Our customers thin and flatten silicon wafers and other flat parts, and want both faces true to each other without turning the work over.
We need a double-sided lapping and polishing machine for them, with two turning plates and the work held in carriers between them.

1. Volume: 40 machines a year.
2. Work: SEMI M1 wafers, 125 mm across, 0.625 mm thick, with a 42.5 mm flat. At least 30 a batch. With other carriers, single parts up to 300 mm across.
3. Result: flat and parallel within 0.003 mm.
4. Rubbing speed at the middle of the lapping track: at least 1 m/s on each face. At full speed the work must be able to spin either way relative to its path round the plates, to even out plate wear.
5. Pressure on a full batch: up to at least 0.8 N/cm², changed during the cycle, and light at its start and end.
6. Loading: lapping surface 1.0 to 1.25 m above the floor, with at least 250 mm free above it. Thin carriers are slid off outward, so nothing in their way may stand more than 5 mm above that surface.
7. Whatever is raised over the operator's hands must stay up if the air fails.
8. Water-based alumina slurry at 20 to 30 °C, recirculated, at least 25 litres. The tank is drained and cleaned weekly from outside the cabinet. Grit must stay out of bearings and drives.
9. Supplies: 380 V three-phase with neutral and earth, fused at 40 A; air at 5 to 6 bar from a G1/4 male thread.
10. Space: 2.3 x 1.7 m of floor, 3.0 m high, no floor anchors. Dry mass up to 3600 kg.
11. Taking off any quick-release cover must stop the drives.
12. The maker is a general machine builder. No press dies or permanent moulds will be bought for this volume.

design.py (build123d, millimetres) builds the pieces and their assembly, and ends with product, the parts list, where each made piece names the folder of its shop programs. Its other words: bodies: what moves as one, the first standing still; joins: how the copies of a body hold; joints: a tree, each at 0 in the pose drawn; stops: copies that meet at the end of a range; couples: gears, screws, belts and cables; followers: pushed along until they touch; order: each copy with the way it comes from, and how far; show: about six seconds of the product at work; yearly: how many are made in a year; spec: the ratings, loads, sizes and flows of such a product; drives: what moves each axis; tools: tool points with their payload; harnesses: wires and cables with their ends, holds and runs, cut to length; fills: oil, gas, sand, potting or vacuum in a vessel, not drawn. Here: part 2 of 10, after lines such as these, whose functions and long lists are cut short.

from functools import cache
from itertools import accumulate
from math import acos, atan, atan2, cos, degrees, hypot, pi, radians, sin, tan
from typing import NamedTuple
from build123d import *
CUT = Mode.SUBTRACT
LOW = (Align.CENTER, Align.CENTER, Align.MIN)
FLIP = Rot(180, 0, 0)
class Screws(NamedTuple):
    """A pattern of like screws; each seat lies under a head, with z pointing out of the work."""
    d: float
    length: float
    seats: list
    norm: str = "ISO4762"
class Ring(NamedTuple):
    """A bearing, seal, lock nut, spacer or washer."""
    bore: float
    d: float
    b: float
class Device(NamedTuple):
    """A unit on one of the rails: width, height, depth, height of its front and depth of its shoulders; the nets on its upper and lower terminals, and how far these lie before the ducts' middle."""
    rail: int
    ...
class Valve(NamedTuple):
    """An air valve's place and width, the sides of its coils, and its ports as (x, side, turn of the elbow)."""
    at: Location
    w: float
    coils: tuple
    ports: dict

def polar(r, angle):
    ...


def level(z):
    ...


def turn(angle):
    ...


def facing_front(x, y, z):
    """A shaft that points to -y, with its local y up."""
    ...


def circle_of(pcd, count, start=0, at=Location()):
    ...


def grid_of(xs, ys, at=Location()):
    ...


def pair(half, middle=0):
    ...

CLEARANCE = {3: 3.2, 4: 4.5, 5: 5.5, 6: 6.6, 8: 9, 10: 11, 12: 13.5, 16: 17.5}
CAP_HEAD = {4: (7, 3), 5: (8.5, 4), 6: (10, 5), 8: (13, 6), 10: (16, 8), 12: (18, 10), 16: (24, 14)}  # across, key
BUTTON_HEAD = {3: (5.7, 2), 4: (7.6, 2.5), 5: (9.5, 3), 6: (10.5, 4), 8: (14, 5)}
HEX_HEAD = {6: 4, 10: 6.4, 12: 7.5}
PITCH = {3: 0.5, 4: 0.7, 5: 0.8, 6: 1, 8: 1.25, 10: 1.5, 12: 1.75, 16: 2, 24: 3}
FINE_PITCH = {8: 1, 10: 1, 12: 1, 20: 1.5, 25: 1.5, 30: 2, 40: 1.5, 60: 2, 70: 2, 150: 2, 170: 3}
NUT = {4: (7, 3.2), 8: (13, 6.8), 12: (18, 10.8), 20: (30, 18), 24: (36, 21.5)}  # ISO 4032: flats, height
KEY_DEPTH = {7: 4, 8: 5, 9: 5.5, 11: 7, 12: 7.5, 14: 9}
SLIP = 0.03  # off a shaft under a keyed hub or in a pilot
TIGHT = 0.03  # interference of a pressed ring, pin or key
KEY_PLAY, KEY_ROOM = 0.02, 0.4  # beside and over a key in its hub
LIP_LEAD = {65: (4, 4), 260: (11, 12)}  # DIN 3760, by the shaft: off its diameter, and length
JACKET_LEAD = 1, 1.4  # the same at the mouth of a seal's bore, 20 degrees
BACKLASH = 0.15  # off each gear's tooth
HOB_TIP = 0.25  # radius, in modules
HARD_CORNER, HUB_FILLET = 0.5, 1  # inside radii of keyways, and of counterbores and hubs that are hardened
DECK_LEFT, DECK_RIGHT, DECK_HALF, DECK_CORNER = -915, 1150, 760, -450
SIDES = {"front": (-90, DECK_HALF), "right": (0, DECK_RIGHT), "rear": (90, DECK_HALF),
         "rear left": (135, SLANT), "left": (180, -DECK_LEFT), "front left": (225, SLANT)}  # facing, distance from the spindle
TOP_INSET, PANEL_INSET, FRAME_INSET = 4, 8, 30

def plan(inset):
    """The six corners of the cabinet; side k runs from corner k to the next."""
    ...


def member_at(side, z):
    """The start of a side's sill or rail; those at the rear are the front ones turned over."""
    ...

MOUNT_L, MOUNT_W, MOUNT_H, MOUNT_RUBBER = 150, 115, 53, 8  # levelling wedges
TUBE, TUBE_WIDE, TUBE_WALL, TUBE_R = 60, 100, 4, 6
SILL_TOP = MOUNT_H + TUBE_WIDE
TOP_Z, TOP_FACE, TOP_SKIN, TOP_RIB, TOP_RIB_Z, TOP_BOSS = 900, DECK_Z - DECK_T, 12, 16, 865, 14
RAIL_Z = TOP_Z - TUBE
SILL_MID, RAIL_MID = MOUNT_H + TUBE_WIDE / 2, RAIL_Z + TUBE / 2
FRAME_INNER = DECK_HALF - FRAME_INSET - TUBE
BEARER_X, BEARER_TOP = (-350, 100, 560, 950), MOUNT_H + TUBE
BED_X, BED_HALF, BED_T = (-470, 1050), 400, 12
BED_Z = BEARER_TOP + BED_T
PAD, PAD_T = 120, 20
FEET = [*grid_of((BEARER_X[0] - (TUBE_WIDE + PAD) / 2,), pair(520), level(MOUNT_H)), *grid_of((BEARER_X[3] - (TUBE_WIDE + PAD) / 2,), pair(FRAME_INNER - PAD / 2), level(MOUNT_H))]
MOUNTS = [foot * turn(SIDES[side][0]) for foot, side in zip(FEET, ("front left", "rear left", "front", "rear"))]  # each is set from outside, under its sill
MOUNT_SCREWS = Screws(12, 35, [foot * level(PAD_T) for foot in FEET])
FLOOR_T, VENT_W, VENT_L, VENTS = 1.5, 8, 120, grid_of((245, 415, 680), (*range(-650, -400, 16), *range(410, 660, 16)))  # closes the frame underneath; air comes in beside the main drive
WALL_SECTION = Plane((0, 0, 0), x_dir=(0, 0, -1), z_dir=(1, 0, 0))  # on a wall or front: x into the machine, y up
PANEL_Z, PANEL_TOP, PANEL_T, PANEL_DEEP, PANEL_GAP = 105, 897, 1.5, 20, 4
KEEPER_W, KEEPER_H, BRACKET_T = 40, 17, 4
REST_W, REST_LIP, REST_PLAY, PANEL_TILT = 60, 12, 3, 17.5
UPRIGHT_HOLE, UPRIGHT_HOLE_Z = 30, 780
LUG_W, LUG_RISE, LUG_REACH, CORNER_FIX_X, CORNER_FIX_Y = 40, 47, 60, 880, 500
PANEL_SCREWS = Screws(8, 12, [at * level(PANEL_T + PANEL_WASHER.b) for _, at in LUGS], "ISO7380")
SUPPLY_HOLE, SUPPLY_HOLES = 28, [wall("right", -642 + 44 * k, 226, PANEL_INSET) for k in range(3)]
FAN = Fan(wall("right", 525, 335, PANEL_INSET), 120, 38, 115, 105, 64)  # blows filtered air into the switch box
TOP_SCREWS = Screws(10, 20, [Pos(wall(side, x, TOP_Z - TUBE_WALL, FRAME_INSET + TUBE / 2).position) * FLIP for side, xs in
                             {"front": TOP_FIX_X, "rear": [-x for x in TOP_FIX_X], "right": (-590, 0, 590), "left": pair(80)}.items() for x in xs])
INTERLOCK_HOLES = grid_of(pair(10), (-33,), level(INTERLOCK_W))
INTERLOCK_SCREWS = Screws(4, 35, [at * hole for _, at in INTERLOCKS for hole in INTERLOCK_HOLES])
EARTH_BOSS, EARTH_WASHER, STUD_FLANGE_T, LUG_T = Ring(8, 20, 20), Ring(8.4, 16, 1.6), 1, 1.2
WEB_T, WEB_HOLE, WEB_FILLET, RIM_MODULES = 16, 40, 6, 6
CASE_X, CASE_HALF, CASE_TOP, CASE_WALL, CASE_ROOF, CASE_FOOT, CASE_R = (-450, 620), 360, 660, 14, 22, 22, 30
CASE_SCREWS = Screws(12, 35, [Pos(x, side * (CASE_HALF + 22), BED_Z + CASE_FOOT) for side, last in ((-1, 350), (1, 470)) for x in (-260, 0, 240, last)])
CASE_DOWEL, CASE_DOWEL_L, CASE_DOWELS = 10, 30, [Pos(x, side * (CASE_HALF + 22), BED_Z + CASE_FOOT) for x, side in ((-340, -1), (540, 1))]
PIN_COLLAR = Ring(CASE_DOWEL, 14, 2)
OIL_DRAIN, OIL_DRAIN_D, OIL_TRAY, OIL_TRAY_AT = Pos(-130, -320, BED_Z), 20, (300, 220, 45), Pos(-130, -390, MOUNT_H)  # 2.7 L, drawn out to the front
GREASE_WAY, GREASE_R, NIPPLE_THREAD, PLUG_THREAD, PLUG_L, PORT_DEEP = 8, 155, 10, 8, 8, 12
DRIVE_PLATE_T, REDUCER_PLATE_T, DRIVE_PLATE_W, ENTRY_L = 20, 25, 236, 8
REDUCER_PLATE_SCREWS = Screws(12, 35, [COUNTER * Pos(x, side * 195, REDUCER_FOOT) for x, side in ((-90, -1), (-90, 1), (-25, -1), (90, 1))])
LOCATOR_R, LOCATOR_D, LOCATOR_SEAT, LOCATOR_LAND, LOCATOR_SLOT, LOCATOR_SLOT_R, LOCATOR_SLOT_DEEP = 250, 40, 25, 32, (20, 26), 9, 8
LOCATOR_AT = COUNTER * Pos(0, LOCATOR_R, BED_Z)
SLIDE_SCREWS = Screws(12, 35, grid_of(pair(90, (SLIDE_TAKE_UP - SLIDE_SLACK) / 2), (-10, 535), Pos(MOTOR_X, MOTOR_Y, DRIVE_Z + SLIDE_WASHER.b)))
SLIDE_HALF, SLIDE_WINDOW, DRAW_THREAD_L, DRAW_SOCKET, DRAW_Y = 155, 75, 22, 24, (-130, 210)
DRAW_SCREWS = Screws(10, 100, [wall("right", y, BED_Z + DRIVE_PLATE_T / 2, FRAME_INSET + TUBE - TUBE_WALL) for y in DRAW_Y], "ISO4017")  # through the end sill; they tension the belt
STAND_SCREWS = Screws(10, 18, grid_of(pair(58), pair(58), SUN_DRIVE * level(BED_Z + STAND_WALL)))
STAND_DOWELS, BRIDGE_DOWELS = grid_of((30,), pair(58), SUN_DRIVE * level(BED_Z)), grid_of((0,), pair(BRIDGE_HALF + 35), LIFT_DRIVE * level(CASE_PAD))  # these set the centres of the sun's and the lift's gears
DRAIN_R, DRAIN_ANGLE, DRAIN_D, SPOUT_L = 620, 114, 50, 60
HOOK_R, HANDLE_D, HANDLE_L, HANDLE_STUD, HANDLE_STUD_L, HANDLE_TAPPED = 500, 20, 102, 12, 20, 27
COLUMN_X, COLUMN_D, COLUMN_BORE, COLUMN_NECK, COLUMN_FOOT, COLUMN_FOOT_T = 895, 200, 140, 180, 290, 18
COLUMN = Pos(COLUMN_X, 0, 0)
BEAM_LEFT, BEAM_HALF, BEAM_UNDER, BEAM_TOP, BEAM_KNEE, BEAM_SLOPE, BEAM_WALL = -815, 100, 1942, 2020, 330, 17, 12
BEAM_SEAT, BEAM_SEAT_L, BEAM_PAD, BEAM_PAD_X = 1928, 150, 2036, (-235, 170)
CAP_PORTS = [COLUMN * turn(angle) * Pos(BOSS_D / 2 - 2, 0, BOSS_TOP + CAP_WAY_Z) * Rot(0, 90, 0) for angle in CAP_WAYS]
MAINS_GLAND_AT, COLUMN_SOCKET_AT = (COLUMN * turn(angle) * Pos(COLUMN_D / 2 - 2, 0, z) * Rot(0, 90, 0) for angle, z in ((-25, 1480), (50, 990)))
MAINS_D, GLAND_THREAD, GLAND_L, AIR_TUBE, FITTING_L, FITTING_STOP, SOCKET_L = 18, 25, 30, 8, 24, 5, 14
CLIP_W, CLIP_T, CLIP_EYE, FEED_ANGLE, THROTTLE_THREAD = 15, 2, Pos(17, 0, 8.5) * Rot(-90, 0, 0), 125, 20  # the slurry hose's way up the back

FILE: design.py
THROTTLE_TAILS = level(-16) * FLIP, level(66)
FEED_CLIPS = [*(COLUMN * turn(FEED_ANGLE + 80) * facing_front(0, -COLUMN_D / 2, z) for z in (1400, 1620)),
              *(Pos(x, BEAM_HALF, BEAM_UNDER + 56) * Rot(-90, 0, 90) for x in (520, 340))]
CLIP_SCREWS = Screws(6, 12, [at * level(CLIP_T) for at in FEED_CLIPS])
PILLAR_W, PILLAR_WALL, PILLAR_R, PILLAR_PLATE_T, PILLAR_FOOT = 80, 6, 8, 20, (100, 280)
PILLAR = Pos(BEAM_LEFT + PILLAR_W / 2, 0, 0)
PILLAR_SCREWS = Screws(12, 30, grid_of(pair(28), pair(122), PILLAR * level(TOP_FACE + 8)))
BEAM_SCREWS = Screws(16, 90, grid_of((0,), pair(55), PILLAR * level(BEAM_TOP - 19)))
BEAM_RECESS, BEAM_RECESS_AT = (45, 4), PILLAR * facing_front(0, -BEAM_HALF, (BEAM_SEAT + BEAM_TOP) / 2)
EYE_THREAD, EYE_L, EYE_COLLAR, EYE_OUTER, EYE_INNER, EYE_H = 12, 20.5, 30, 54, 30, 53  # DIN 580 M12
LINK_WIRE, LINK_PITCH, LINK_W, SLING_LINKS = 8, 32, 28, (5, 3)
SLING_EYES = [Pos(x, 0, BEAM_UNDER - LINK_PITCH * (SLING_LINKS[0] - links)) for x, links in zip(pair(HOOK_R), SLING_LINKS)]
SLING_HANG, SLING_PIVOT = level((EYE_OUTER - EYE_INNER) / 2 - EYE_H), facing_front(0, 0, (EYE_OUTER - EYE_INNER) / 4 - EYE_H)
CYL_FLANGE, CYL_FLANGE_T = (270, 2 * BEAM_HALF), 30
CYL_BORE, CYL_STROKE, CYL_L, CYL_CAP, CYL_CAP_L, CYL_TIES, CYL_COLLAR, PLATE_LIFT = 160, 400, 590, 180, 46, 140, 65, 315
CYL_STOP = 65  # a spacer on the piston ends the lift 5 under the hooks, which then slide into the eyes; the chains bear 15 lower
CYL_Z = BEAM_PAD + CYL_FLANGE_T
PISTON_L, PISTON_TOP = CYL_L - 2 * CYL_CAP_L - CYL_STROKE, CYL_Z + CYL_L - CYL_CAP_L - PLATE_LIFT - CYL_STOP  # its magnet lies at half height
CYL_SCREWS = Screws(16, 35, grid_of(pair(CYL_TIES / 2), pair(CYL_TIES / 2), level(BEAM_PAD + 17) * FLIP))
CYL_FLANGE_SCREWS = Screws(16, 40, grid_of(pair(112), pair(70), level(CYL_Z - 17)))
CYL_PORTS = [Pos(CYL_CAP / 2, 0, CYL_Z + z) * Rot(0, 90, 0) for z in (CYL_CAP_L / 2, CYL_L - CYL_CAP_L / 2)]
ELBOW_ARMS = [level(z) * Rot(0, 90, 0) for z in (18, 34)]
HOLD_PORT, HOLD_PILOT = level(45), level(30) * Rot(0, -90, 0) * level(10)  # of the check valve in the rod side's port
CAP_ELBOW = level(36)  # on the reducer in the cap side's port
REEDS = [Pos(CYL_TIES / 2, -CYL_TIES / 2, z) * turn(-135) for z in (2285, PISTON_TOP - PISTON_L / 2 + PLATE_LIFT)]  # slow descent and top

# ---------------------------------------------------------------- console
CONSOLE_X, CONSOLE_Y, CONSOLE_Z, CONSOLE_TURN = 950, -378, 1275, -17
CONSOLE_W, CONSOLE_H, CONSOLE_D, CONSOLE_R, CONSOLE_T, CONSOLE_SEAM = 380, 320, 220, 16, 2, 1
BEZEL_T, BEZEL_W = 20, 16
BEZEL_Z = -2 * CONSOLE_T - BEZEL_T
CONSOLE = Pos(CONSOLE_X, CONSOLE_Y, CONSOLE_Z) * turn(CONSOLE_TURN)
FACE = CONSOLE * facing_front(0, -CONSOLE_D / 2, CONSOLE_H / 2)  # the middle of the front plate, z outward
FACE_SCREWS = Screws(4, 12, grid_of(pair(173), pair(143), FACE), "ISO7380")
STRAP_W, STRAPS = 44, [FACE * Pos(side * CONSOLE_W / 2, 0, (BEZEL_Z - CONSOLE_D) / 2) * Rot(0, 90 * side, 0) for side in (-1, 1)]  # over the seams between roof and tray
STRAP_SCREWS = Screws(4, 8, [seat for at in STRAPS for seat in grid_of((0,), pair(STRAP_W / 4), at * level(CONSOLE_T))], "ISO7380")
CONSOLE_SCREWS = Screws(8, 16, circle_of(105, 4, 45, CONSOLE * level(CONSOLE_T)))
ARM_Z, ARM_H, ARM_W, ARM_BOSS, ARM_COLLAR, ARM_LUG, ARM_SLIT, ARM_BORE = 1187, 78, 90, 135, 228, 152, 3, COLUMN_D + 0.04
ARM_L = hypot(CONSOLE_X - COLUMN_X, CONSOLE_Y)
ARM_AT = COLUMN * level(ARM_Z) * turn(degrees(atan2(CONSOLE_Y, CONSOLE_X - COLUMN_X)))
ARM_SCREWS = Screws(12, 50, [ARM_AT * facing_front(-132, -24, z) for z in pair(20, ARM_H / 2)])  # clamp
TRUNK_D, TRUNK_WALL, TRUNK_BORE, TRUNK_GRIP, TRUNK_BEND, TRUNK_Z, TRUNK_RIB = 72, 1.5, 60, 25, 75, 990, 16
TRUNK_PORT = COLUMN * turn(-28) * Pos(COLUMN_D / 2, 0, TRUNK_Z) * Rot(0, 90, 0)
TRUNK_WAY = ((CONSOLE_X, CONSOLE_Y, ARM_Z + TRUNK_GRIP), (CONSOLE_X, CONSOLE_Y, 1140), (1020, -285, 980), *((TRUNK_PORT * level(z)).position for z in (130, -TRUNK_GRIP)))
COUNTER_BOX_X, COUNTER_BOX_TOP, COUNTER_BOX_DEPTH = (-175, 110), 308, (8, 218)
COUNTER_FACE = FACE * level(-COUNTER_BOX_DEPTH[0])
COUNTER_FLOOR = CONSOLE * Pos(sum(COUNTER_BOX_X) / 2, (sum(COUNTER_BOX_DEPTH) - CONSOLE_D) / 2, CONSOLE_H)
COUNTER_BOX_SCREWS = Screws(5, 8, grid_of(pair(110), pair(45), COUNTER_FLOOR * level(-CONSOLE_T) * FLIP), "ISO7380")
HOOD_SCREWS = Screws(4, 8, grid_of(pair(125), pair(92), COUNTER_FLOOR * level(COUNTER_BOX_TOP - CONSOLE_H / 2)), "ISO7380")
SOCKETS = [*CAP_PORTS[2:], COLUMN_SOCKET_AT, FACE * Pos(60, 200, -COUNTER_BOX_DEPTH[1]) * FLIP]
BEACON_AT = CONSOLE * Pos(158, -62, CONSOLE_H)
CONTROL_HOLE, CONTROL_PITCH, ROWS = 22.3, 50, (90, 15, -43, -105)  # IEC 60947-5-1 holes
CONTROL_STEM = [(0, -8), (10, -8), (10.8, -6), (10, -6), (10, 4)]  # with its snap bead
UPPER_ROW, MIDDLE_ROW = ([FACE * Pos(6 + CONTROL_PITCH * k, y) for k in range(4)] for y in ROWS[1:3])
LOWER_ROW = [FACE * Pos(-153 + CONTROL_PITCH * k, ROWS[3]) for k in range(4)]
GAUGES, REGULATORS = grid_of((-122, 45), ROWS[:1], FACE), grid_of((-48, 120), ROWS[:1], FACE)
GAUGE_BODY, REGULATOR_NECK = 44, 28
GREEN_BUTTONS, AMBER_BUTTONS = [UPPER_ROW[1], LOWER_ROW[0]], [MIDDLE_ROW[1], LOWER_ROW[1]]
BUTTONS, SELECTORS = GREEN_BUTTONS + AMBER_BUTTONS, UPPER_ROW[2:] + MIDDLE_ROW[2:] + LOWER_ROW[2:]
STAYING, JOGS = SELECTORS[:2] + SELECTORS[5:], SELECTORS[2:5]  # ring up, ring down and reset spring back
LAMPS = [UPPER_ROW[0], *grid_of((-135, -9), (185,), COUNTER_FACE)]
SPEED_KNOB_AT, STOP_AT = FACE * Pos(85, ROWS[3]), FACE * Pos(150, ROWS[3])
DISPLAY, METER, TACHO = (150, 92, 142, 84, 40), (48, 48, 45, 45, 70), (52, 26, 45, 22, 60)  # bezel, cut-out, depth
DISPLAY_WINDOW, METER_WINDOW, TACHO_WINDOW = ((-60, 28), (-8, 26)), (pair(19), (-6, 19)), (pair(22), pair(9))
DISPLAYS, METERS, TACHO_AT = [FACE * Pos(-96, -20), COUNTER_FACE * Pos(-72, 250)], [MIDDLE_ROW[0], COUNTER_FACE * Pos(69, 272)], COUNTER_FACE * Pos(72, 208)
REGULATOR_W, REGULATOR_DEEP, GAUGE_DEEP, BLOCK_DEEP, LAMP_DEEP = 42, 50, 40, 52, 45  # behind the face
REGULATOR_PORTS = [Pos(side * REGULATOR_W / 2, 0, -32) * turn(90 - 90 * side) * Rot(0, 90, 0) for side in (-1, 1)]
CONSOLE_NETS = "+24V 0V PE SA0 SA1 SB0 SB1 RAISE START LOWER HALT PUMP AUTO RING_UP RING_DOWN RESET HEAVY FAULT LOADED RUNNING TIME_UP COUNT_UP +10V SPEED AGND"
SWITCHED, DATA_NETS = CONSOLE_NETS.split()[7:17], "DATA_A DATA_B DATA_GND"  # by the buttons and the selectors in turn; RS-485
PCB_W, PCB_H, PCB_T, PCB_R, STANDOFF_D, STANDOFF_L = 190, 70, 1.6, 3, 4.2, 8
PCB_AT, PCB_HOLES = FACE * Pos(-30, -45, STANDOFF_L - CONSOLE_D), grid_of((-89, 0, 89), pair(29))
JACK_POSTS = 47.1  # D-sub 25, IEC 60807-3
PCB_SCREWS = Screws(3, 6, [PCB_AT * hole * level(PCB_T) for hole in PCB_HOLES], "ISO7380")
STANDOFFS = [PCB_AT * hole * level(-STANDOFF_L) for hole in PCB_HOLES]
PCB_PLUGS = {"J1": (45, -12, CONSOLE_NETS), "J2": (-45, -16, " ".join(["+24F 0V SA0 SA1 SB0 SB1", *SWITCHED, "FAULT RUNNING TIME_UP +10V SPEED AGND"])),
             "J3": (20, 22, "+24F 0V LOADED RUNNING COUNT_UP"), "J4": (-8, -14, DATA_NETS), "J5": (-72, 22, DATA_NETS), "J6": (-20, 22, DATA_NETS)}  # place, and nets from pin 1 on

# ---------------------------------------------------------------- electrics
STANCHION, STANCHION_WALL, STANCHION_R, STANCHION_L, STANCHION_Y = 40, 3, 5, 717, 425
STANCHIONS = grid_of(BEARER_X[2:], pair(STANCHION_Y), level(BEARER_TOP))
TIE_MOUNT, TIE_MOUNT_H = 28, 6
TIE_MOUNTS = [(f"{'Rear' if side > 0 else 'Front'} stanchion-{k}", Pos(BEARER_X[1 + k], side * STANCHION_Y) * turn(facing) * facing_front(0, -STANCHION / 2, z) * turn(spin))
              for side, k, facing, z, spin in ((1, 2, -90, 450, 0), (1, 2, -90, 640, 0), (1, 1, 0, 795, 90), (-1, 2, 180, 780, 90), (1, 1, 0, 750, -90))]  # the cable runs along y
TIE_MOUNTS += [*((f"Bearer-{k + 1}", Pos(BEARER_X[k], SUPPLY_HOLES[2].position.Y, BEARER_TOP) * turn(-90)) for k in (2, 3)), ("Gear case-1", Pos(100, CASE_HALF, 625) * Rot(-90, 0, -90)),
               ("Rear stanchion-2", facing_front(BEARER_X[3], STANCHION_Y - STANCHION / 2, 805) * turn(-90))]
CABLE_BAR_X, CABLE_BAR_W, CABLE_BAR_T = (-710, 1100), 20, 10
CABLE_BARS, CROSS_BAR = grid_of((0,), pair(STANCHION_Y), level(RAIL_Z - CABLE_BAR_T)), Pos(690, 0, RAIL_Z - CABLE_BAR_T) * turn(90)
BOARD_W, AIR_BOARD_W, BOARD_H, BOARD_T, BOARD_Z = 800, 520, 660, 3, 495
BOARD_Y = STANCHION_Y + STANCHION / 2 + BOARD_T
BOARD, AIR_BOARD = turn(180) * facing_front(-650, -BOARD_Y, BOARD_Z), facing_front(sum(BEARER_X[2:]) / 2, -BOARD_Y, BOARD_Z)
BOARD_SCREWS = Screws(6, 12, [Pos(x, side * BOARD_Y, z) * Rot(-90 * side, 0, 0) for side, heights in ((1, (250, 811)), (-1, (179, 811))) for x in BEARER_X[2:] for z in heights])
MAIN_INVERTER, SUN_INVERTER = (180, 330, 190, 160, 315.6, 6, 81), (105, 143, 158, 93, 131, 5, 55)  # width, height, depth, holes across and up, hole, sink
MAIN_INVERTER_AT, SUN_INVERTER_AT = BOARD * Pos(-280, 140), BOARD * Pos(-229, -160)
MAIN_INVERTER_SCREWS = Screws(5, 8, grid_of(pair(MAIN_INVERTER[3] / 2), pair(MAIN_INVERTER[4] / 2), MAIN_INVERTER_AT * level(3)), "ISO7380")
SUN_INVERTER_SCREWS = Screws(4, 8, grid_of(pair(SUN_INVERTER[3] / 2), pair(SUN_INVERTER[4] / 2), SUN_INVERTER_AT * level(3)), "ISO7380")
ROW_X, ROW_L, DUCT_W, DUCT_H, DUCT_T, DUCT_SLOT, DUCT_PITCH, DUCT_LIP = 120, 500, 40, 60, 2, 16, 25, 6
DUCT_Y, RISER_X, WIRE_Z, DUCT_SWEEP = (165, -60, -285), ROW_X - (ROW_L + DUCT_W) / 2, 30, 18
DUCTS, RISER = grid_of((ROW_X,), DUCT_Y, BOARD), BOARD * Pos(RISER_X, DUCT_Y[1]) * turn(90)
DIN_RAILS, ROW_HOLES = grid_of((ROW_X,), (240, 52, -172), BOARD), grid_of((-230, 0, 230), (0,))  # EN 60715, 35 x 7.5
RAIL_REACH = 53, 0, 0  # past the ducts; the top one carries the isolator there
DIN_SCREWS = Screws(5, 8, [at * hole * level(floor) for places, floor in ((DIN_RAILS, 1), ([*DUCTS, RISER], DUCT_T)) for at in places for hole in ROW_HOLES], "ISO7380")
STRIPS = {  # the cables on each strip of terminals, with the nets of their cores; like nets are bridged, and earth terminals clamp on the bare rail
    "Service terminals": {"fan": "LC NC PE", "oiler": "LC NC PE"},
    "Console terminals": {"console": CONSOLE_NETS},
    "Column terminals": {"top": "+24V 0V TOP", "slow": "+24V 0V SLOW", "count": "+24V 0V PULSE"},
    "Valve terminals": {"raise": "Y_RAISE 0V", "lower": "Y_LOWER 0V", "load": "Y_LOAD 0V", "balance": "+24V 0V LOAD_SET", "pressure": "+24V AIR_OK", "dump": "SAFE_24V 0V"},
    "Guard terminals": {"front": "SA1 SA2 SB1 SB2", "right": "SA2 SA3 SB2 SB3", "rear": "SA3 SA4 SB3 SB4"},
    "Sensor terminals": {"high": "+24V 0V RING_HIGH", "low": "+24V 0V RING_LOW", "work": "+24V 0V RING_WORK", "speed": "+24V 0V PULSE"},
    "Motor terminals": {"lift": "H1 H2 H3 PE", "pump": "P1 P2 P3 PE", "exhaust": "LC NC PE"}}
CORES = {cable: nets.split() for cables in STRIPS.values() for cable, nets in cables.items()}
POLE, BREAKER, STARTER, CONTACTOR, MODULE, TERMINAL = 17.8, (85, 68, 45, 44), (45, 90, 75, 45, 50), (45, 58, 73, 34.8, 51.1), (100, 70, 60, 55), (47.7, 42, 33.4, 31.5)
DEVICES = {
    "Isolator-1": Device(0, (72, 70, 74, 45, 50), "", "Q1 Q2 Q3 NC PE", 6),  # the mains cable ends on its upper terminals
    **{f"{strip}-1": Device(0, (len(nets.split()) * 5.2, *TERMINAL), "", nets) for strip, cables in STRIPS.items() for nets in [" ".join(cables.values())]},
    "Control supply-1": Device(1, (40, 90, 100, 76, 85), "+24V 0V", "LC NC PE"),
    "Safety relay-1": Device(1, (22.5, 100, 115, 80, 95), "+24V SA0 SB0 RESET_OK", "0V SA4 SB4 SAFE SAFE_24V", 40),
    "Controller-1": Device(1, (110, *MODULE), " ".join(["+24V", *SWITCHED, "TIME_UP COUNT_UP PULSE SAFE"]), "0V SAFE_24V MAIN_RUN SUN_RUN SUN_BACK Y_RAISE Y_LOWER Y_LOAD K_UP K_DOWN K_PUMP"),
    "Signal module-1": Device(1, (45, *MODULE), "+24V TOP SLOW AIR_OK RING_HIGH RING_LOW RING_WORK MAIN_READY SUN_READY", "0V FAULT LOADED RUNNING"),
    "Analogue module-1": Device(1, (45, *MODULE), "+24V +10V SPEED AGND", "0V MAIN_SET SUN_SET LOAD_SET"),
    "Reversing contactor-1": Device(1, (2 * CONTACTOR[0], *CONTACTOR[1:]), "D1 D2 D3 K_UP K_DOWN", "H1 H2 H3 0V"),
    "Small contactor-1": Device(1, CONTACTOR, "E1 E2 E3 K_PUMP", "P1 P2 P3 0V"),
    "Earth terminals-1": Device(2, (5 * 12.2, 53, 47, 37, 36), "", "PE PE PE PE PE"),
    "Main breaker-1": Device(2, (3 * POLE, *BREAKER), "Q1 Q2 Q3", "A1 A2 A3"),
    "Main contactor-1": Device(2, (65, 114, 130, 68.4, 91), "A1 A2 A3 SAFE RESET", "B1 B2 B3 0V RESET_OK"),  # the last pole is its mirror contact
    "Control breaker-1": Device(2, (POLE, *BREAKER), "A1", "LC"),
    "Motor breaker-1": Device(2, (3 * POLE, *BREAKER), "B1 B2 B3", "C1 C2 C3"),
    "Lift starter-1": Device(2, STARTER, "C1 C2 C3", "D1 D2 D3"),
    "Pump starter-1": Device(2, STARTER, "C1 C2 C3", "E1 E2 E3")}
DEVICE_AT = {copy: rail * Pos(right - DEVICES[copy].size[0] / 2 - ROW_L / 2 - RAIL_REACH[k], 0) for k, (rail, gap) in enumerate(zip(DIN_RAILS, (2, 3, 10)))
             for row in [[copy for copy, device in DEVICES.items() if device.rail == k]] for copy, right in zip(row, accumulate(DEVICES[copy].size[0] + gap for copy in row))}
BOX_X, BOX_Z, BOX_Y, BOX_T, BOX_FRAME_T, BOX_COVER_T = pair(BOARD_W / 2, BOARD.position.X), (BOARD_Z - BOARD_H / 2, 870), 642, 1.5, 3, 2  # the switch box, closed round the plate
BOX_OPENINGS, BOX_OPENING_Z, BOX_COVERS, BOX_COVER_Z = ((259, 702), (732, 1041)), (190, 818), ((252, 716), (718, 1048)), (170, 836)
BOX_COVER_SCREWS = Screws(5, 8, [Pos(x, BOX_Y + BOX_FRAME_T + BOX_COVER_T, z) * Rot(-90, 0, 0) for x in (275, 480, 685, 790, 1025) for z in (178, 828)], "ISO7380")
CLEAT, CLEAT_T = (26, 30), 3
CLEATS = grid_of(pair((BOARD_W - CLEAT[0]) / 2 - BOX_T), pair(220), BOARD)
CLEAT_SCREWS = Screws(5, 8, [at * level(CLEAT_T) for at in CLEATS], "ISO7380")
BOX_INLET, BOX_VENTS = Pos(BOX_X[1], FAN.at.position.Y, FAN.at.position.Z) * Rot(0, 90, 0), range(640, 850, 16)
FAN_COLLAR = Ring(FAN.bore, 135, FAN.at.position.X - PANEL_T - FAN.deep - BOX_X[1])
BOX_GLANDS = {  # place, thread, the cable's diameter, and the wall's thickness
    "Main motor": (facing_front(1022, BOARD_Y - BOARD_T, 375), 25, 15, BOARD_T), "Sun motor": (facing_front(900, BOARD_Y - BOARD_T, 205), 16, 9.5, BOARD_T),
    **{name: (Pos(BOX_X[0], y, z) * Rot(0, -90, 0), 16, d, BOX_T) for name, y, z, d in (("Exhaust", 478, 797, 5.7), ("Pump", 490, 835, 8), ("Guard", 590, 800, 5.7))}}
EARTH_GROMMET, EARTH_GROMMET_AT = Ring(12, 20, BOX_T), BOARD * Pos(RISER_X, -BOARD_H / 2, WIRE_Z) * Rot(-90, 0, 0)
ENTRY_H = BOX_Z[1] - BOX_T - RAIL_Z
ENTRIES = {"Lift motor": (305, 8, -35), "Case sensors": (385, 10.5, 0), "Guards": (455, 10, 0), "Valves": (512, 14.5, 0), "Count socket": (562, 4.3, 20), "Slow socket": (592, 4.3, 20), "Top socket": (612, 4.3, 20),
           "Console cable": (655, 12.3, 0), "Data cable": (685, 4.8, 0), "Oiler": (735, 5.7, 0), "Fan": (762, 5.7, 20), "Mains": (795, MAINS_D, 0)}  # in the foam over the rear cable bar: x, across, slant
ISOLATOR_SHAFT, ISOLATOR_SOCKET, ISOLATOR_BARREL = 6, 20, 22
ISOLATOR_AT = Pos(DEVICE_AT["Isolator-1"].position.X, DECK_HALF - PANEL_INSET, DEVICE_AT["Isolator-1"].position.Z) * Rot(-90, 0, 0)  # its handle, on the fixed rear panel

# ---------------------------------------------------------------- air, oil and slurry
SERVICE_UNIT_AT, OILER_AT = AIR_BOARD * Pos(-80, -180), AIR_BOARD * Pos(-135, 85)
SERVICE_ENDS, SERVICE_FEET = (-195, 77), (-88, -19)
SERVICE_PORTS = [Pos(x, 0, 50) * Rot(0, side * 90, 0) * turn(-90) for x, side in zip(SERVICE_ENDS, (-1, 1))]
DUMP_LEAD, PRESSURE_LEAD = (Pos(x, 63, 50) * Rot(-90, 0, 0) for x in (5, 42))
OILER_OUTLET, OILER_LEAD = Pos(80, 28, 62.5) * Rot(0, 90, 0), Pos(55, 108 + ENTRY_L, 30) * Rot(-90, 0, 0)
COUPLING_AT, COUPLING_L = SUPPLY_HOLES[2], 38  # the shop's air line screws in here, G1/4
SERVICE_UNIT_SCREWS = Screws(6, 12, grid_of(SERVICE_FEET, pair(40), SERVICE_UNIT_AT * level(4)))
OILER_SCREWS = Screws(6, 12, grid_of(pair(98.5), (0,), OILER_AT * level(6)))
VALVE_X, VALVE_H, VALVE_T, COIL_L, COIL_PLUG = 110, 35, 22, 51, 42
VALVES = {"Lift valve": Valve(AIR_BOARD * Pos(VALVE_X, 80), 87, (-1, 1), {"lift supply": (0, -1, 90), "raise": (-11.25, 1, 0), "lower": (11.25, 1, 0)}),
          "Load valve": Valve(AIR_BOARD * Pos(VALVE_X, -50), 66, (-1,), {"load in": (0, -1, 0), "lift in": (-11.25, 1, 0), "rod": (11.25, 1, 0)}),
          "Balance regulator": Valve(AIR_BOARD * Pos(VALVE_X, -215), 84, (), {"balance supply": (0, -1, 90), "balance": (0, 1, 0)})}
BALANCE_LEAD = Pos(0, 0, 80)
VALVE_SCREWS = Screws(4, 35, [seat for valve in VALVES.values() for seat in grid_of(pair(valve.w / 2 - 5), (0,), valve.at * level(VALVE_T))])
AIR_PORTS = {**{port: valve.at * Pos(x, side * VALVE_H / 2, VALVE_T / 2) * Rot(0, swing - 90, 0) * Rot(-90 * side, 0, 0) for valve in VALVES.values() for port, (x, side, swing) in valve.ports.items()},
             **dict(zip(("lift set", "supply", "link", "balance set"), (at * port for at in REGULATORS for port in REGULATOR_PORTS)))}
TWIN_PORTS = ("supply",)
SINGLE_PORTS = [port for port in AIR_PORTS if port not in TWIN_PORTS]
GAUGE_PORTS = [at * level(-deep) * FLIP for places, deep in ((GAUGES, GAUGE_DEEP), (REGULATORS, REGULATOR_DEEP)) for at in places]
HOSE_BRIDGES, COIL_BRIDGES = grid_of((240,), (260, 120, -20, -160), AIR_BOARD), [*grid_of((0,), (240, 110, -20), AIR_BOARD), AIR_BOARD * Pos(VALVE_X - 20, 175) * turn(90)]
TIE_BRIDGES, TIE_BRIDGE, TIE_SLOT = [*HOSE_BRIDGES, *COIL_BRIDGES], 26, (4, 12)
TANK_L, TANK_W, TANK_H, TANK_T, LID_T = 490, 240, 300, 2, 3
RUNNER_L, RUNNERS = 258, grid_of((-325, 120), (FRAME_INNER - 2,), level(SILL_TOP - STANCHION / 2))  # the tank slides out on them, over the sill
TANK = Pos(-85, 535, SILL_TOP)
COCK_BORE, COCK_AT, TANK_HANDLE_AT = 16, *(TANK * Pos(x, TANK_W / 2, z) * Rot(-90, 0, 0) for x, z in ((-190, 16), (0, 200)))
LID_Z = SILL_TOP + TANK_H + LID_T
PUMP_AT, PUMP_DEEP, PUMP_REACH = Pos(70, TANK.position.Y, LID_Z), 270, 70
PUMP_SCREWS = Screws(6, 16, circle_of(115, 4, 45, PUMP_AT * level(10)), "ISO4017")
PUMP_OUTLET, PUMP_LEAD, ELBOW_TAIL = turn(180) * Pos(PUMP_REACH, 0, 29) * Rot(0, 90, 0), Pos(0, 69, 146 + ENTRY_L), level(25) * Rot(0, -90, 0) * level(16)
TEE_L, TEE_BRANCH, JET_D, JET_WALL, JET_BEND, JET_GRIP = 44, level(20) * Rot(90, 0, 0) * level(22), 12, 1, 24, 16
FEED_ELBOW_AT, JET_AT = PUMP_AT * PUMP_OUTLET * level(TEE_L), Pos((PUMP_AT * PUMP_OUTLET * TEE_BRANCH).position)
JET_OUT, JET_DOWN, JET_FOOT = 55, 318, 50  # what the throttle holds back sweeps the tank's floor and keeps the grit afloat
JET_WAY = [(0, 0, 0), (0, JET_OUT, 0), (0, JET_OUT, -JET_DOWN), (-JET_FOOT, JET_OUT, -JET_DOWN)]
DRAIN_HOSE_Z, DRAIN_HOSE_D, STRAINER_D, STRAINER_H = LID_Z + 10, DRAIN_D + 8, 140, 80
STRAINER_AT = Pos(-240, TANK.position.Y, LID_Z)


# ================================================================ features, for use inside a BuildPart
def about(place):
    """Within this, sizes are given in the machine's frame while the piece is built about its own origin, which lies at place."""
    return Locations(place.inverse())


def outline(points):
    """A face from corners (x, y) or (x, y, radius)."""
    corners = []
    for before, here, after in zip([points[-1], *points[:-1]], points, [*points[1:], points[0]]):
        p = Vector(*here[:2])
        if len(here) < 3 or not here[2]:
            corners.append((p,))
            continue
        a, b = (Vector(*before[:2]) - p).normalized(), (Vector(*after[:2]) - p).normalized()
        half = acos(a.dot(b)) / 2
        corners.append((p + a * here[2] / tan(half), p + (a + b).normalized() * here[2] * (1 / sin(half) - 1), p + b * here[2] / tan(half)))
    edges = []
    for corner, after in zip(corners, [*corners[1:], corners[0]]):
        if len(corner) == 3:
            edges.append(Edge.make_three_point_arc(*corner))
        if (after[0] - corner[-1]).length > 1e-6:
            edges.append(Edge.make_line(corner[-1], after[0]))
    return Face(Wire(edges))


def rectangle(xs, ys, r=0):
    return outline([(xs[0], ys[0], r), (xs[1], ys[0], r), (xs[1], ys[1], r), (xs[0], ys[1], r)])


def inward(before, here, after, by):
    """The corner of a line that runs parallel to the given one, on its left."""
    normals = [Vector(p[1] - q[1], q[0] - p[0]).normalized() for p, q in ((before, here), (here, after)) if p and q]
    shift = (normals[0] + normals[-1]) * (by / (1 + normals[0].dot(normals[-1])))
    return here[0] + shift.X, here[1] + shift.Y


def folded(points, t, r=None):
    """The section of a sheet that lies left of the line through the points, bent with inside radius r (one thickness if not given)."""
    near, far, r = [], [], r or t
    for before, here, after in zip([None, *points[:-1]], points, [*points[1:], None]):
        radii = (0, 0)
        if before and after:
            left = (here[0] - before[0]) * (after[1] - here[1]) > (here[1] - before[1]) * (after[0] - here[0])
            radii = (r + t, r) if left else (r, r + t)
        near.append((*here, radii[0]))
        far.append((*inward(before, here, after, t), radii[1]))
    return outline(near + far[::-1])


def teeth(gear, inner=False, count=None, hobbed=True):
    """Involute teeth of 20 degrees, the first on +x; inner gives the room inside a ring gear, count only a sector of it."""
    r, slope = gear.r, tan(radians(20)) / cos(radians(gear.helix))
    base, thick = r * cos(atan(slope)), pi * r / gear.z + (BACKLASH if inner else -BACKLASH)
    root, tip = (r - gear.m, r + 1.25 * gear.m) if inner else (r - 1.25 * gear.m, r + gear.m)

    def flank(k, radius, side):
        pressure = acos(min(1, base / radius))
        return Vector(*polar(radius, 360 * k / gear.z + side * degrees(thick / 2 / r + slope - atan(slope) - tan(pressure) + pressure)))

    def foot(k, side):
        return flank(k, root + blend, side).rotate(Axis.Z, side * degrees(blend / base)).normalized() * root

    blend = HOB_TIP * gear.m * gear.z / (gear.z - 12) if hobbed else 0  # the root fillet that the hob rolls out, wider on a small pinion
    start, edges = hypot(base, max(blend ** 2, (root + blend) ** 2 - base ** 2) ** 0.5 - blend), []
    for k in range(count or gear.z):
        edges += [Edge.make_three_point_arc(*(flank(k, q, side) for q in (start, r, tip))) for side in (-1, 1)]
        edges += [Edge.make_tangent_arc(foot(k, side), foot(k, side) - foot(k + side, -side), flank(k, start, side)) for side in (-1, 1) if hobbed]
        edges += [Edge.make_line(flank(k, tip, -1), flank(k, tip, 1)), Edge.make_line(foot(k, 1), foot(k + 1, -1))]
    if count:
        edges += [Edge.make_line(foot(k, -1), (0, 0)) for k in (0, count)]
    return Face(Wire.combine(edges)[0])


def pad(sketch, start, end, plane=Plane.XY, mode=Mode.ADD):
    """Extrudes a sketch between two offsets of its plane."""
    add(extrude(plane.offset(start) * sketch, end - start, dir=plane.z_dir, mode=Mode.PRIVATE), mode=mode)


def turned(profile, mode=Mode.ADD):
    """Revolves a profile of (diameter, z) or (diameter, z, fillet) about z."""
    add(revolve(Plane.XZ * outline([(p[0] / 2, *p[1:]) for p in profile]), Axis.Z, mode=Mode.PRIVATE), mode=mode)


def steps(start, *lands):
    """The profile of a stepped shaft or bore from z = start through lands of (diameter, z at its end); a third size slopes both ends of a waist."""
    return [point for (d, z, *ramp), z0 in zip(lands, [start, *(land[1] for land in lands)]) for point in ((d, z0 + sum(ramp)), (d, z - sum(ramp)))]


def threaded(d, z, pitch=None):
    """The lands of a thread that ends at z, and of the relief behind it."""
    pitch = pitch or FINE_PITCH.get(d) or PITCH[d]
    return (d, z), (d - 1.5 * pitch, z + 2 * pitch)


def seal_land(seal, z0, z1):
    """The outline of the land under a lip, with the cone at z1 that the lip climbs."""
    off, long = LIP_LEAD[seal.bore]
    return [(seal.bore, z0), (seal.bore, z1 - long), (seal.bore - off, z1)]


def seal_seat(seal, top):
    """The outline of a seal's bore, from its chamfered mouth down to its shoulder."""
    over, long = JACKET_LEAD
    return [(seal.d + over, top), (seal.d - TIGHT, top - long), (seal.d - TIGHT, top - seal.b)]


def led_in(profile, c=1):
    """The same outside profile with both its ends chamfered."""
    (d0, z0), (d1, z1) = profile[0], profile[-1]
    return [(d0 - 2 * c, z0), (d0, z0 + c), *profile[1:-1], (d1, z1 - c), (d1 - 2 * c, z1)]


def shaft(start, *lands):
    turned([(0, start), *led_in(steps(start, *lands)), (0, lands[-1][1])])


def disc(d, z0, z1, mode=Mode.ADD):
    with Locations((0, 0, z0)):
        Cylinder(d / 2, z1 - z0, align=LOW, mode=mode)


def annulus(d, bore, z0, z1, mode=Mode.ADD):
    turned([(bore, z0), (d, z0), (d, z1), (bore, z1)], mode)


def block(xs, ys, zs, r=0, mode=Mode.ADD):
    pad(rectangle(xs, ys, r), *zs, mode=mode)


def hexagon(flats, z0, z1, mode=Mode.ADD):
    pad(outline([polar(flats / 2 / cos(radians(30)), 60 * k) for k in range(6)]), z0, z1, mode=mode)


def spanner_flats(across, z0, z1):
    with PolarLocations(across, 2):
        block(pair(across / 2), pair(across), (z0, z1), mode=CUT)


def drill(seats, d, depth, above=0):
    with Locations(*seats):
        disc(d, -depth, above, CUT)


def counterbore(screws):
    return CAP_HEAD[screws.d][0] + 2


def clear(screws, sunk=0):
    """Clearance holes, counterbored where the seats lie under the face."""
    drill(screws.seats, CLEARANCE[screws.d], screws.length)
    if sunk:
        drill(screws.seats, counterbore(screws), 0, sunk)


def clear_rounded(screws, sunk):
    """The same in a piece that is hardened through."""
    clear(screws)
    with Locations(*screws.seats):
        turned([(0, 0), (counterbore(screws), 0, HARD_CORNER), (counterbore(screws), sunk), (0, sunk)], CUT)


def tapped_depth(screws):
    return screws.length + round(3.5 * PITCH[screws.d] + 0.4)


def tap(screws, depth=None):
    drill(screws.seats, screws.d, depth or tapped_depth(screws))


def key_at(key):
    return Pos(key.shaft / 2 - KEY_DEPTH[key.h], 0, key.z) * Rot(0, 90, 0)


def key_bar(key, mode=Mode.ADD):
    block(pair(key.length / 2), pair(key.b / 2), (0, key.h), key.b / 2, mode)


def key_seats(*keys):
    for key in keys:
        for side in circle_of(0, key.count):
            with Locations(side * key_at(key)):
                key_bar(key._replace(b=key.b - TIGHT), CUT)


def keyway_top(key):
    return key.shaft / 2 - KEY_DEPTH[key.h] + key.h + KEY_ROOM


def keyed_bore(key, z0, z1, play=KEY_PLAY):
    disc(key.shaft, z0, z1, CUT)
    with PolarLocations(0, key.count):
        block((0, keyway_top(key)), pair((key.b + play) / 2), (z0, z1), HARD_CORNER, CUT)


def box_tube(w, h, wall_t, start, end, plane=Plane.XY, r=TUBE_R):
    pad(rectangle(pair(w / 2), pair(h / 2), r), start, end, plane)
    pad(rectangle(pair(w / 2 - wall_t), pair(h / 2 - wall_t), r - wall_t), start, end, plane, CUT)


def pan(corners, depth, t):
    """A sheet with its face on z = 0 and every edge folded down; the corners give its outside."""
    flat = [inward(a, b, c, 2 * t) for a, b, c in zip([corners[-1], *corners[:-1]], corners, [*corners[1:], corners[0]])]
    pad(outline(flat), -t, 0)
    for a, b in zip(flat, [*flat[1:], flat[0]]):
        run = Vector(*a) - Vector(*b)
        pad(folded([(2 * t, -depth), (2 * t, 0), (-t, 0)], t), t / 2, run.length - t / 2, Plane((*b, 0), x_dir=(-run.Y, run.X, 0), z_dir=run))


def swept_tube(way, d, bore):
    with BuildSketch(Plane(way @ 0, z_dir=way % 0)) as section:
        Circle(d / 2)
        Circle(bore / 2, mode=CUT)
    sweep(section.sketch, way)


def toothed(gear, z0, z1):
    """A toothed disc; helical teeth are centred on +x at half height."""
    twist = degrees((z1 - z0) * tan(radians(gear.helix)) / gear.r)
    if twist:
        loft([level(z0 + (z1 - z0) * k) * turn(twist * (k - 0.5)) * teeth(gear) for k in (0, 0.5, 1)])
    else:
        pad(teeth(gear), z0, z1)


def rim_bore(gear):
    return 2 * round(gear.r - RIM_MODULES * gear.m)


def web_holes(gear, hub_d, face):
    drill(circle_of((rim_bore(gear) + hub_d) / 2, 6, 30, level(face[1])), WEB_HOLE, face[1] - face[0])


def pinion(gear, key, hub_d, hub, face):
    """A solid keyed gear with its hub and its teeth between the heights given."""
    toothed(gear, *face)
    disc(hub_d, *hub)
    keyed_bore(key, *hub)


def hub_roots(gear, hub_d, face):
    """The edges where the hub leaves the gear's faces."""
    return [edge for edge in gear.edges().filter_by(GeomType.CIRCLE) if round(2 * edge.radius, 3) == hub_d and round(edge.arc_center.Z, 3) in face]


def wheel(gear, key, hub_d, hub, face):
    """The same as a casting, with a thin web."""
    pinion(gear, key, hub_d, hub, face)
    for z, web in zip(face, pair(WEB_T / 2, sum(face) / 2)):
        turned([(hub_d, z), (hub_d, web, WEB_FILLET), (rim_bore(gear), web, WEB_FILLET), (rim_bore(gear), z)], CUT)
    web_holes(gear, hub_d, face)


# ================================================================ standard parts
@cache
def make_screw(norm, d, length):
    with BuildPart() as screw:
        shank = [(0, -length), (d - 1, -length), (d, 0.5 - length), (d, 0)]
        if norm == "ISO4762":
            head, flats = CAP_HEAD[d]
            turned([*shank, (head, 0), (head, 0.9 * d), (head - 0.2 * d, d), (0, d)])
            hexagon(flats, 0.45 * d, d, CUT)
        elif norm == "ISO7380":
            head, flats = BUTTON_HEAD[d]
            turned([*shank, (head, 0), (head, 0.25 * d, 0.25 * d), (0.75 * d, 0.55 * d), (0, 0.55 * d)])
            hexagon(flats, 0.22 * d, d, CUT)
        else:
            turned([*shank, (0, 0)])
            hexagon(CAP_HEAD[d][0], 0, HEX_HEAD[d])
    return screw.part

def make_nut(d, *size):
    flats, high = size or NUT[d]
    with BuildPart() as nut:
        hexagon(flats, 0, high)
        turned([(d, 0), (flats, 0), (1.16 * flats, 0.05 * flats), (1.16 * flats, high - 0.05 * flats), (flats, high), (d, high)], Mode.INTERSECT)
    return nut.part


def make_washer(ring):
    with BuildPart() as washer:
        annulus(ring.d, ring.bore, 0, ring.b)
    return washer.part


def make_split_ring(ring, gap):
    with BuildPart() as clip:
        annulus(ring.d, ring.bore, 0, ring.b)
        block((0, ring.d), pair(gap / 2), (0, ring.b), mode=CUT)
    return clip.part


def make_weld_stud(d, length):
    with BuildPart() as stud:
        turned([(0, 0), *steps(0, (d + 10, STUD_FLANGE_T), (d, STUD_FLANGE_T + length - 0.5)), (d - 1, STUD_FLANGE_T + length), (0, STUD_FLANGE_T + length)])
    return stud.part


def make_screw_plug(d, length=PLUG_L):
    with BuildPart() as plug:
        shaft(-length, (d, 0))
        hexagon(d / 2, -PLUG_L / 2, 0, CUT)
    return plug.part


def make_grease_nipple():
    with BuildPart() as nipple:
        hexagon(11, 0, 3)
        turned([(0, -5.5), *steps(-5.5, (NIPPLE_THREAD, 0), (8, 3)), (4.5, 6), (6.5, 8), (4.5, 10.5), (0, 10.5)])
        disc(2, -5.5, 10.5, CUT)
    return nipple.part


def make_lock_nut(ring):
    c = (ring.d - ring.bore) / 6
    with BuildPart() as nut:
        turned([(ring.bore, 0), (ring.d - 2 * c, 0), (ring.d, c), (ring.d, ring.b), (ring.bore, ring.b)])
        with PolarLocations(ring.d / 2, 3, 60):
            Box(1.6 * c, 2 * c, 3 * ring.b, mode=CUT)
    return nut.part


def make_key(key):
    with BuildPart() as bar:
        key_bar(key)
    return bar.part


def make_outer_ring(ring):
    mean, rim, b = (ring.bore + ring.d) / 2, 0.2 * (ring.d - ring.bore), ring.b
    with BuildPart() as outer:
        turned([*led_in(steps(0, (ring.d, b))), *steps(0, (mean + rim, 0.03 * b), (mean - rim + 0.1, 0.15 * b), (mean + rim, 0.85 * b),
                                                       (mean - rim + 0.1, 0.97 * b), (mean + rim, b))[::-1]])  # with its seals
    return outer.part


def make_inner_ring(ring):
    mean, rim, b = (ring.bore + ring.d) / 2, 0.2 * (ring.d - ring.bore), ring.b
    with BuildPart() as inner:
        turned([*steps(0, (mean - rim, 0.16 * b), (mean + rim - 0.1, 0.84 * b), (mean - rim, b)), (ring.bore, b), (ring.bore, 0)])  # with balls and cage
    return inner.part


def raceway(ring, z):
    return ring.d - 0.4 * (ring.d - ring.bore) + 2 * z * tan(radians(15))


def make_taper_cup(ring):
    wide = 0.75 * ring.b
    with BuildPart() as cup:
        turned([(raceway(ring, 0), 0), (ring.d, 0, 2.5), (ring.d, wide), (raceway(ring, wide), wide)])
    return cup.part


def make_taper_cone(ring):
    span, low, high = ring.d - ring.bore, 4, ring.b - 10
    with BuildPart() as cone:
        turned([(ring.bore, 0), (ring.bore + 0.22 * span, 0), (ring.bore + 0.22 * span, low), (raceway(ring, low) - 0.1, low), (raceway(ring, high) - 0.1, high),
                (ring.bore + 0.45 * span, high), (ring.bore + 0.45 * span, ring.b), (ring.bore, ring.b, 3)])  # with rollers and cage
    return cone.part


def make_shaft_seal(ring):
    bore, d, b = ring
    with BuildPart() as seal:
        turned([(d, 0), (d, b), (bore + 4, b), (bore, 4), (bore + 4, 1), (bore + 10, 1), (bore + 10, b - 4), (d - 6, b - 4), (d - 6, 0)])
    return seal.part


def make_dowel(d, length):
    with BuildPart() as pin:
        turned([(0, 0), *led_in(steps(0, (d, length)), d / 10), (0, length)])
    return pin.part


def make_diamond_pin():
    """Its lower end is relieved along x, so that it locates only across the line to the other dowel; its collar is caught between case and bed."""
    with BuildPart() as pin:
        shaft(0, (CASE_DOWEL - SLIP, CASE_DOWEL - PIN_COLLAR.b), (PIN_COLLAR.d - 1, CASE_DOWEL), (CASE_DOWEL, CASE_DOWEL_L))
        with PolarLocations(0, 2):
            pad(outline([(3.5, 0), (1.4, -CASE_DOWEL / 2), (CASE_DOWEL, -CASE_DOWEL / 2), (CASE_DOWEL, CASE_DOWEL / 2), (1.4, CASE_DOWEL / 2)]), 0, CASE_DOWEL - PIN_COLLAR.b, mode=CUT)
    return pin.part


def make_eye_bolt():
    wire = (EYE_OUTER - EYE_INNER) / 2
    with BuildPart() as bolt:
        turned([(0, -EYE_L), (EYE_THREAD - 2, -EYE_L), (EYE_THREAD, 1 - EYE_L), (EYE_THREAD, 0), (EYE_COLLAR, 0), (EYE_COLLAR, 4.5), (7, 10), (0, 10)])
        with Locations(facing_front(0, 0, EYE_H - EYE_OUTER / 2)):
            Torus((EYE_OUTER - wire) / 2, wire / 2)
    return bolt.part


def make_mount_wedge():
    """Base, wedge and top plate; the side screw draws the wedge along, and locks itself."""
    low, end = MOUNT_RUBBER - MOUNT_H, MOUNT_L / 2 - 8
    with BuildPart() as wedge:
        for zs in ((low, low + 12), (-14, 0)):
            block(pair(MOUNT_L / 2), pair(MOUNT_W / 2), zs, 6)
        block(pair(end), pair(MOUNT_W / 2 - 6), (low, 0))
        with Locations(Pos(end, 0, low / 2) * Rot(0, 90, 0)):
            disc(14, 0, 28)
            hexagon(19, 28, 40)
        drill([level(PAD_T)], MOUNT_SCREWS.d, tapped_depth(MOUNT_SCREWS))
    return wedge.part


def make_mount_pad():
    with BuildPart() as rubber:
        block(pair(MOUNT_L / 2), pair(MOUNT_W / 2), (-MOUNT_H, MOUNT_RUBBER - MOUNT_H), 6)
    return rubber.part


# ================================================================ frame and cabinet
def frame_member(side, high):
    """A mitred tube along x, its outer face on y = 0."""
    k, local = list(SIDES).index(side), member_at(side, 0).inverse()
    outer, inner = plan(FRAME_INSET - 1), plan(FRAME_INSET + TUBE + 1)
    ends = [tuple((local * Pos(*p)).position)[:2] for p in (outer[k], outer[(k + 1) % 6], inner[(k + 1) % 6], inner[k])]
    with Locations((0, TUBE / 2, 0)):
        box_tube(TUBE, high, TUBE_WALL, ends[0][0], ends[1][0], Plane.YZ)
    pad(outline(ends), -high, high, mode=Mode.INTERSECT)


def make_sill(side):
    with BuildPart() as sill:
        frame_member(side, TUBE_WIDE)
        with about(member_at(side, SILL_MID)):
            clear(DRAW_SCREWS)
            drill(DRAW_SCREWS.seats, DRAW_SOCKET, 0, TUBE)
    return sill.part


def make_rail(side):
    with BuildPart() as rail:
        frame_member(side, TUBE)
        with about(member_at(side, RAIL_MID)):
            clear(TOP_SCREWS, TUBE)
    return rail.part


def make_upright():
    with BuildPart() as upright:
        box_tube(TUBE, TUBE, TUBE_WALL, 0, RAIL_Z - SILL_TOP)
        drill([facing_front(0, -TUBE / 2, UPRIGHT_HOLE_Z - SILL_TOP)], UPRIGHT_HOLE, TUBE)
    return upright.part


def make_bearer():
    with BuildPart() as bearer:
        box_tube(TUBE_WIDE, TUBE, TUBE_WALL, *pair(FRAME_INNER), Plane.XZ)
    return bearer.part


def make_stanchion(k):
    with BuildPart() as stanchion:
        box_tube(STANCHION, STANCHION, STANCHION_WALL, 0, STANCHION_L, r=STANCHION_R)
        with about(STANCHIONS[k]):
            tap(BOARD_SCREWS)
    return stanchion.part


def make_tank_runner():
    with BuildPart() as runner:
        box_tube(STANCHION, STANCHION, STANCHION_WALL, 0, RUNNER_L, Plane.XZ, STANCHION_R)
    return runner.part


def make_cable_bar(ends=CABLE_BAR_X):
    with BuildPart() as bar:
        block(ends, pair(CABLE_BAR_W / 2), (0, CABLE_BAR_T))
    return bar.part


def make_cross_bar():
    return make_cable_bar(pair(STANCHION_Y - CABLE_BAR_W / 2))


def make_bed_plate():
    with BuildPart() as bed, about(level(BEARER_TOP)):
        block(BED_X, pair(BED_HALF), (BEARER_TOP, BED_Z), 20)
        for screws in (CASE_SCREWS, REDUCER_PLATE_SCREWS, SLIDE_SCREWS, STAND_SCREWS):
            tap(screws)
        drill(CASE_DOWELS, CASE_DOWEL, CASE_FOOT + BED_T)
        drill(CASE_DOWELS[1:], PIN_COLLAR.d, CASE_FOOT + PIN_COLLAR.b)
        drill(STAND_DOWELS, CASE_DOWEL - TIGHT, BED_T)
        with Locations(LOCATOR_AT):
            block(*(pair(size / 2) for size in LOCATOR_SLOT), (-LOCATOR_SLOT_DEEP, 0), LOCATOR_SLOT_R, CUT)
        drill([OIL_DRAIN], OIL_DRAIN_D, BED_T)
    return bed.part


def make_foot_pad():
    with BuildPart() as plate:
        block(pair(PAD / 2), pair(PAD / 2), (0, PAD_T), 10)
        disc(CLEARANCE[MOUNT_SCREWS.d], 0, PAD_T, CUT)
    return plate.part


def make_floor_sheet():
    with BuildPart() as floor:
        pad(outline(plan(FRAME_INSET + TUBE / 4)), -FLOOR_T, 0)
        with Locations(*VENTS):
            block(pair(VENT_L / 2), pair(VENT_W / 2), (-FLOOR_T, 0), 2, CUT)
        with about(level(MOUNT_H)), Locations(*MOUNTS):
            block(pair(MOUNT_L / 2 + 1), pair(MOUNT_W / 2 + 1), (-FLOOR_T, 0), 6, CUT)
    return floor.part


def make_tie_mount():
    with BuildPart() as mount:
        block(pair(TIE_MOUNT / 2), pair(TIE_MOUNT / 2), (0, 1.5), 2)
        block(pair(4), pair(5), (0, TIE_MOUNT_H), 1)
        block(pair(4), pair(3), (1.5, TIE_MOUNT_H - 1.5), mode=CUT)
    return mount.part


def make_foot_gusset():
    x, y, _ = Vector(*plan(FRAME_INSET + TUBE)[3]) - FEET[1].position
    with BuildPart() as plate:
        pad(outline([(PAD / 2, -PAD / 2), (PAD / 2, y - 10), (x - 10, y - 10), (x - y - PAD / 2 + 20, 20 - PAD / 2), (x - y - PAD / 2 + 40, -PAD / 2)]), *pair(PAD_T / 2))
        disc(CLEARANCE[MOUNT_SCREWS.d], *pair(PAD_T / 2), CUT)
    return plate.part


def make_panel_lug():
    with BuildPart() as lug:
        pad(folded([(0, 16), (0, -LUG_RISE), (LUG_REACH, -LUG_RISE)], BRACKET_T), *pair(LUG_W / 2), WALL_SECTION)
        disc(PANEL_SCREWS.d, -BRACKET_T, 0, CUT)
    return lug.part


def make_panel_rest():
    out = PANEL_INSET - FRAME_INSET - REST_PLAY - BRACKET_T
    with BuildPart() as rest:
        pad(folded([(out, REST_LIP), (out, -BRACKET_T), (0, -BRACKET_T)], BRACKET_T), *pair(REST_W / 2), WALL_SECTION)
    return rest.part


def make_latch_keeper():
    with BuildPart() as keeper:
        block(pair(KEEPER_W / 2), (-KEEPER_H, TUBE / 2), (0, BRACKET_T), 4)
    return keeper.part


def make_interlock_bracket():
    with BuildPart() as bracket:
        block(pair(18), (-48, BRACKET_T), (-BRACKET_T, 0))
        drill(INTERLOCK_HOLES, INTERLOCK_SCREWS.d, INTERLOCK_SCREWS.length)
    return bracket.part
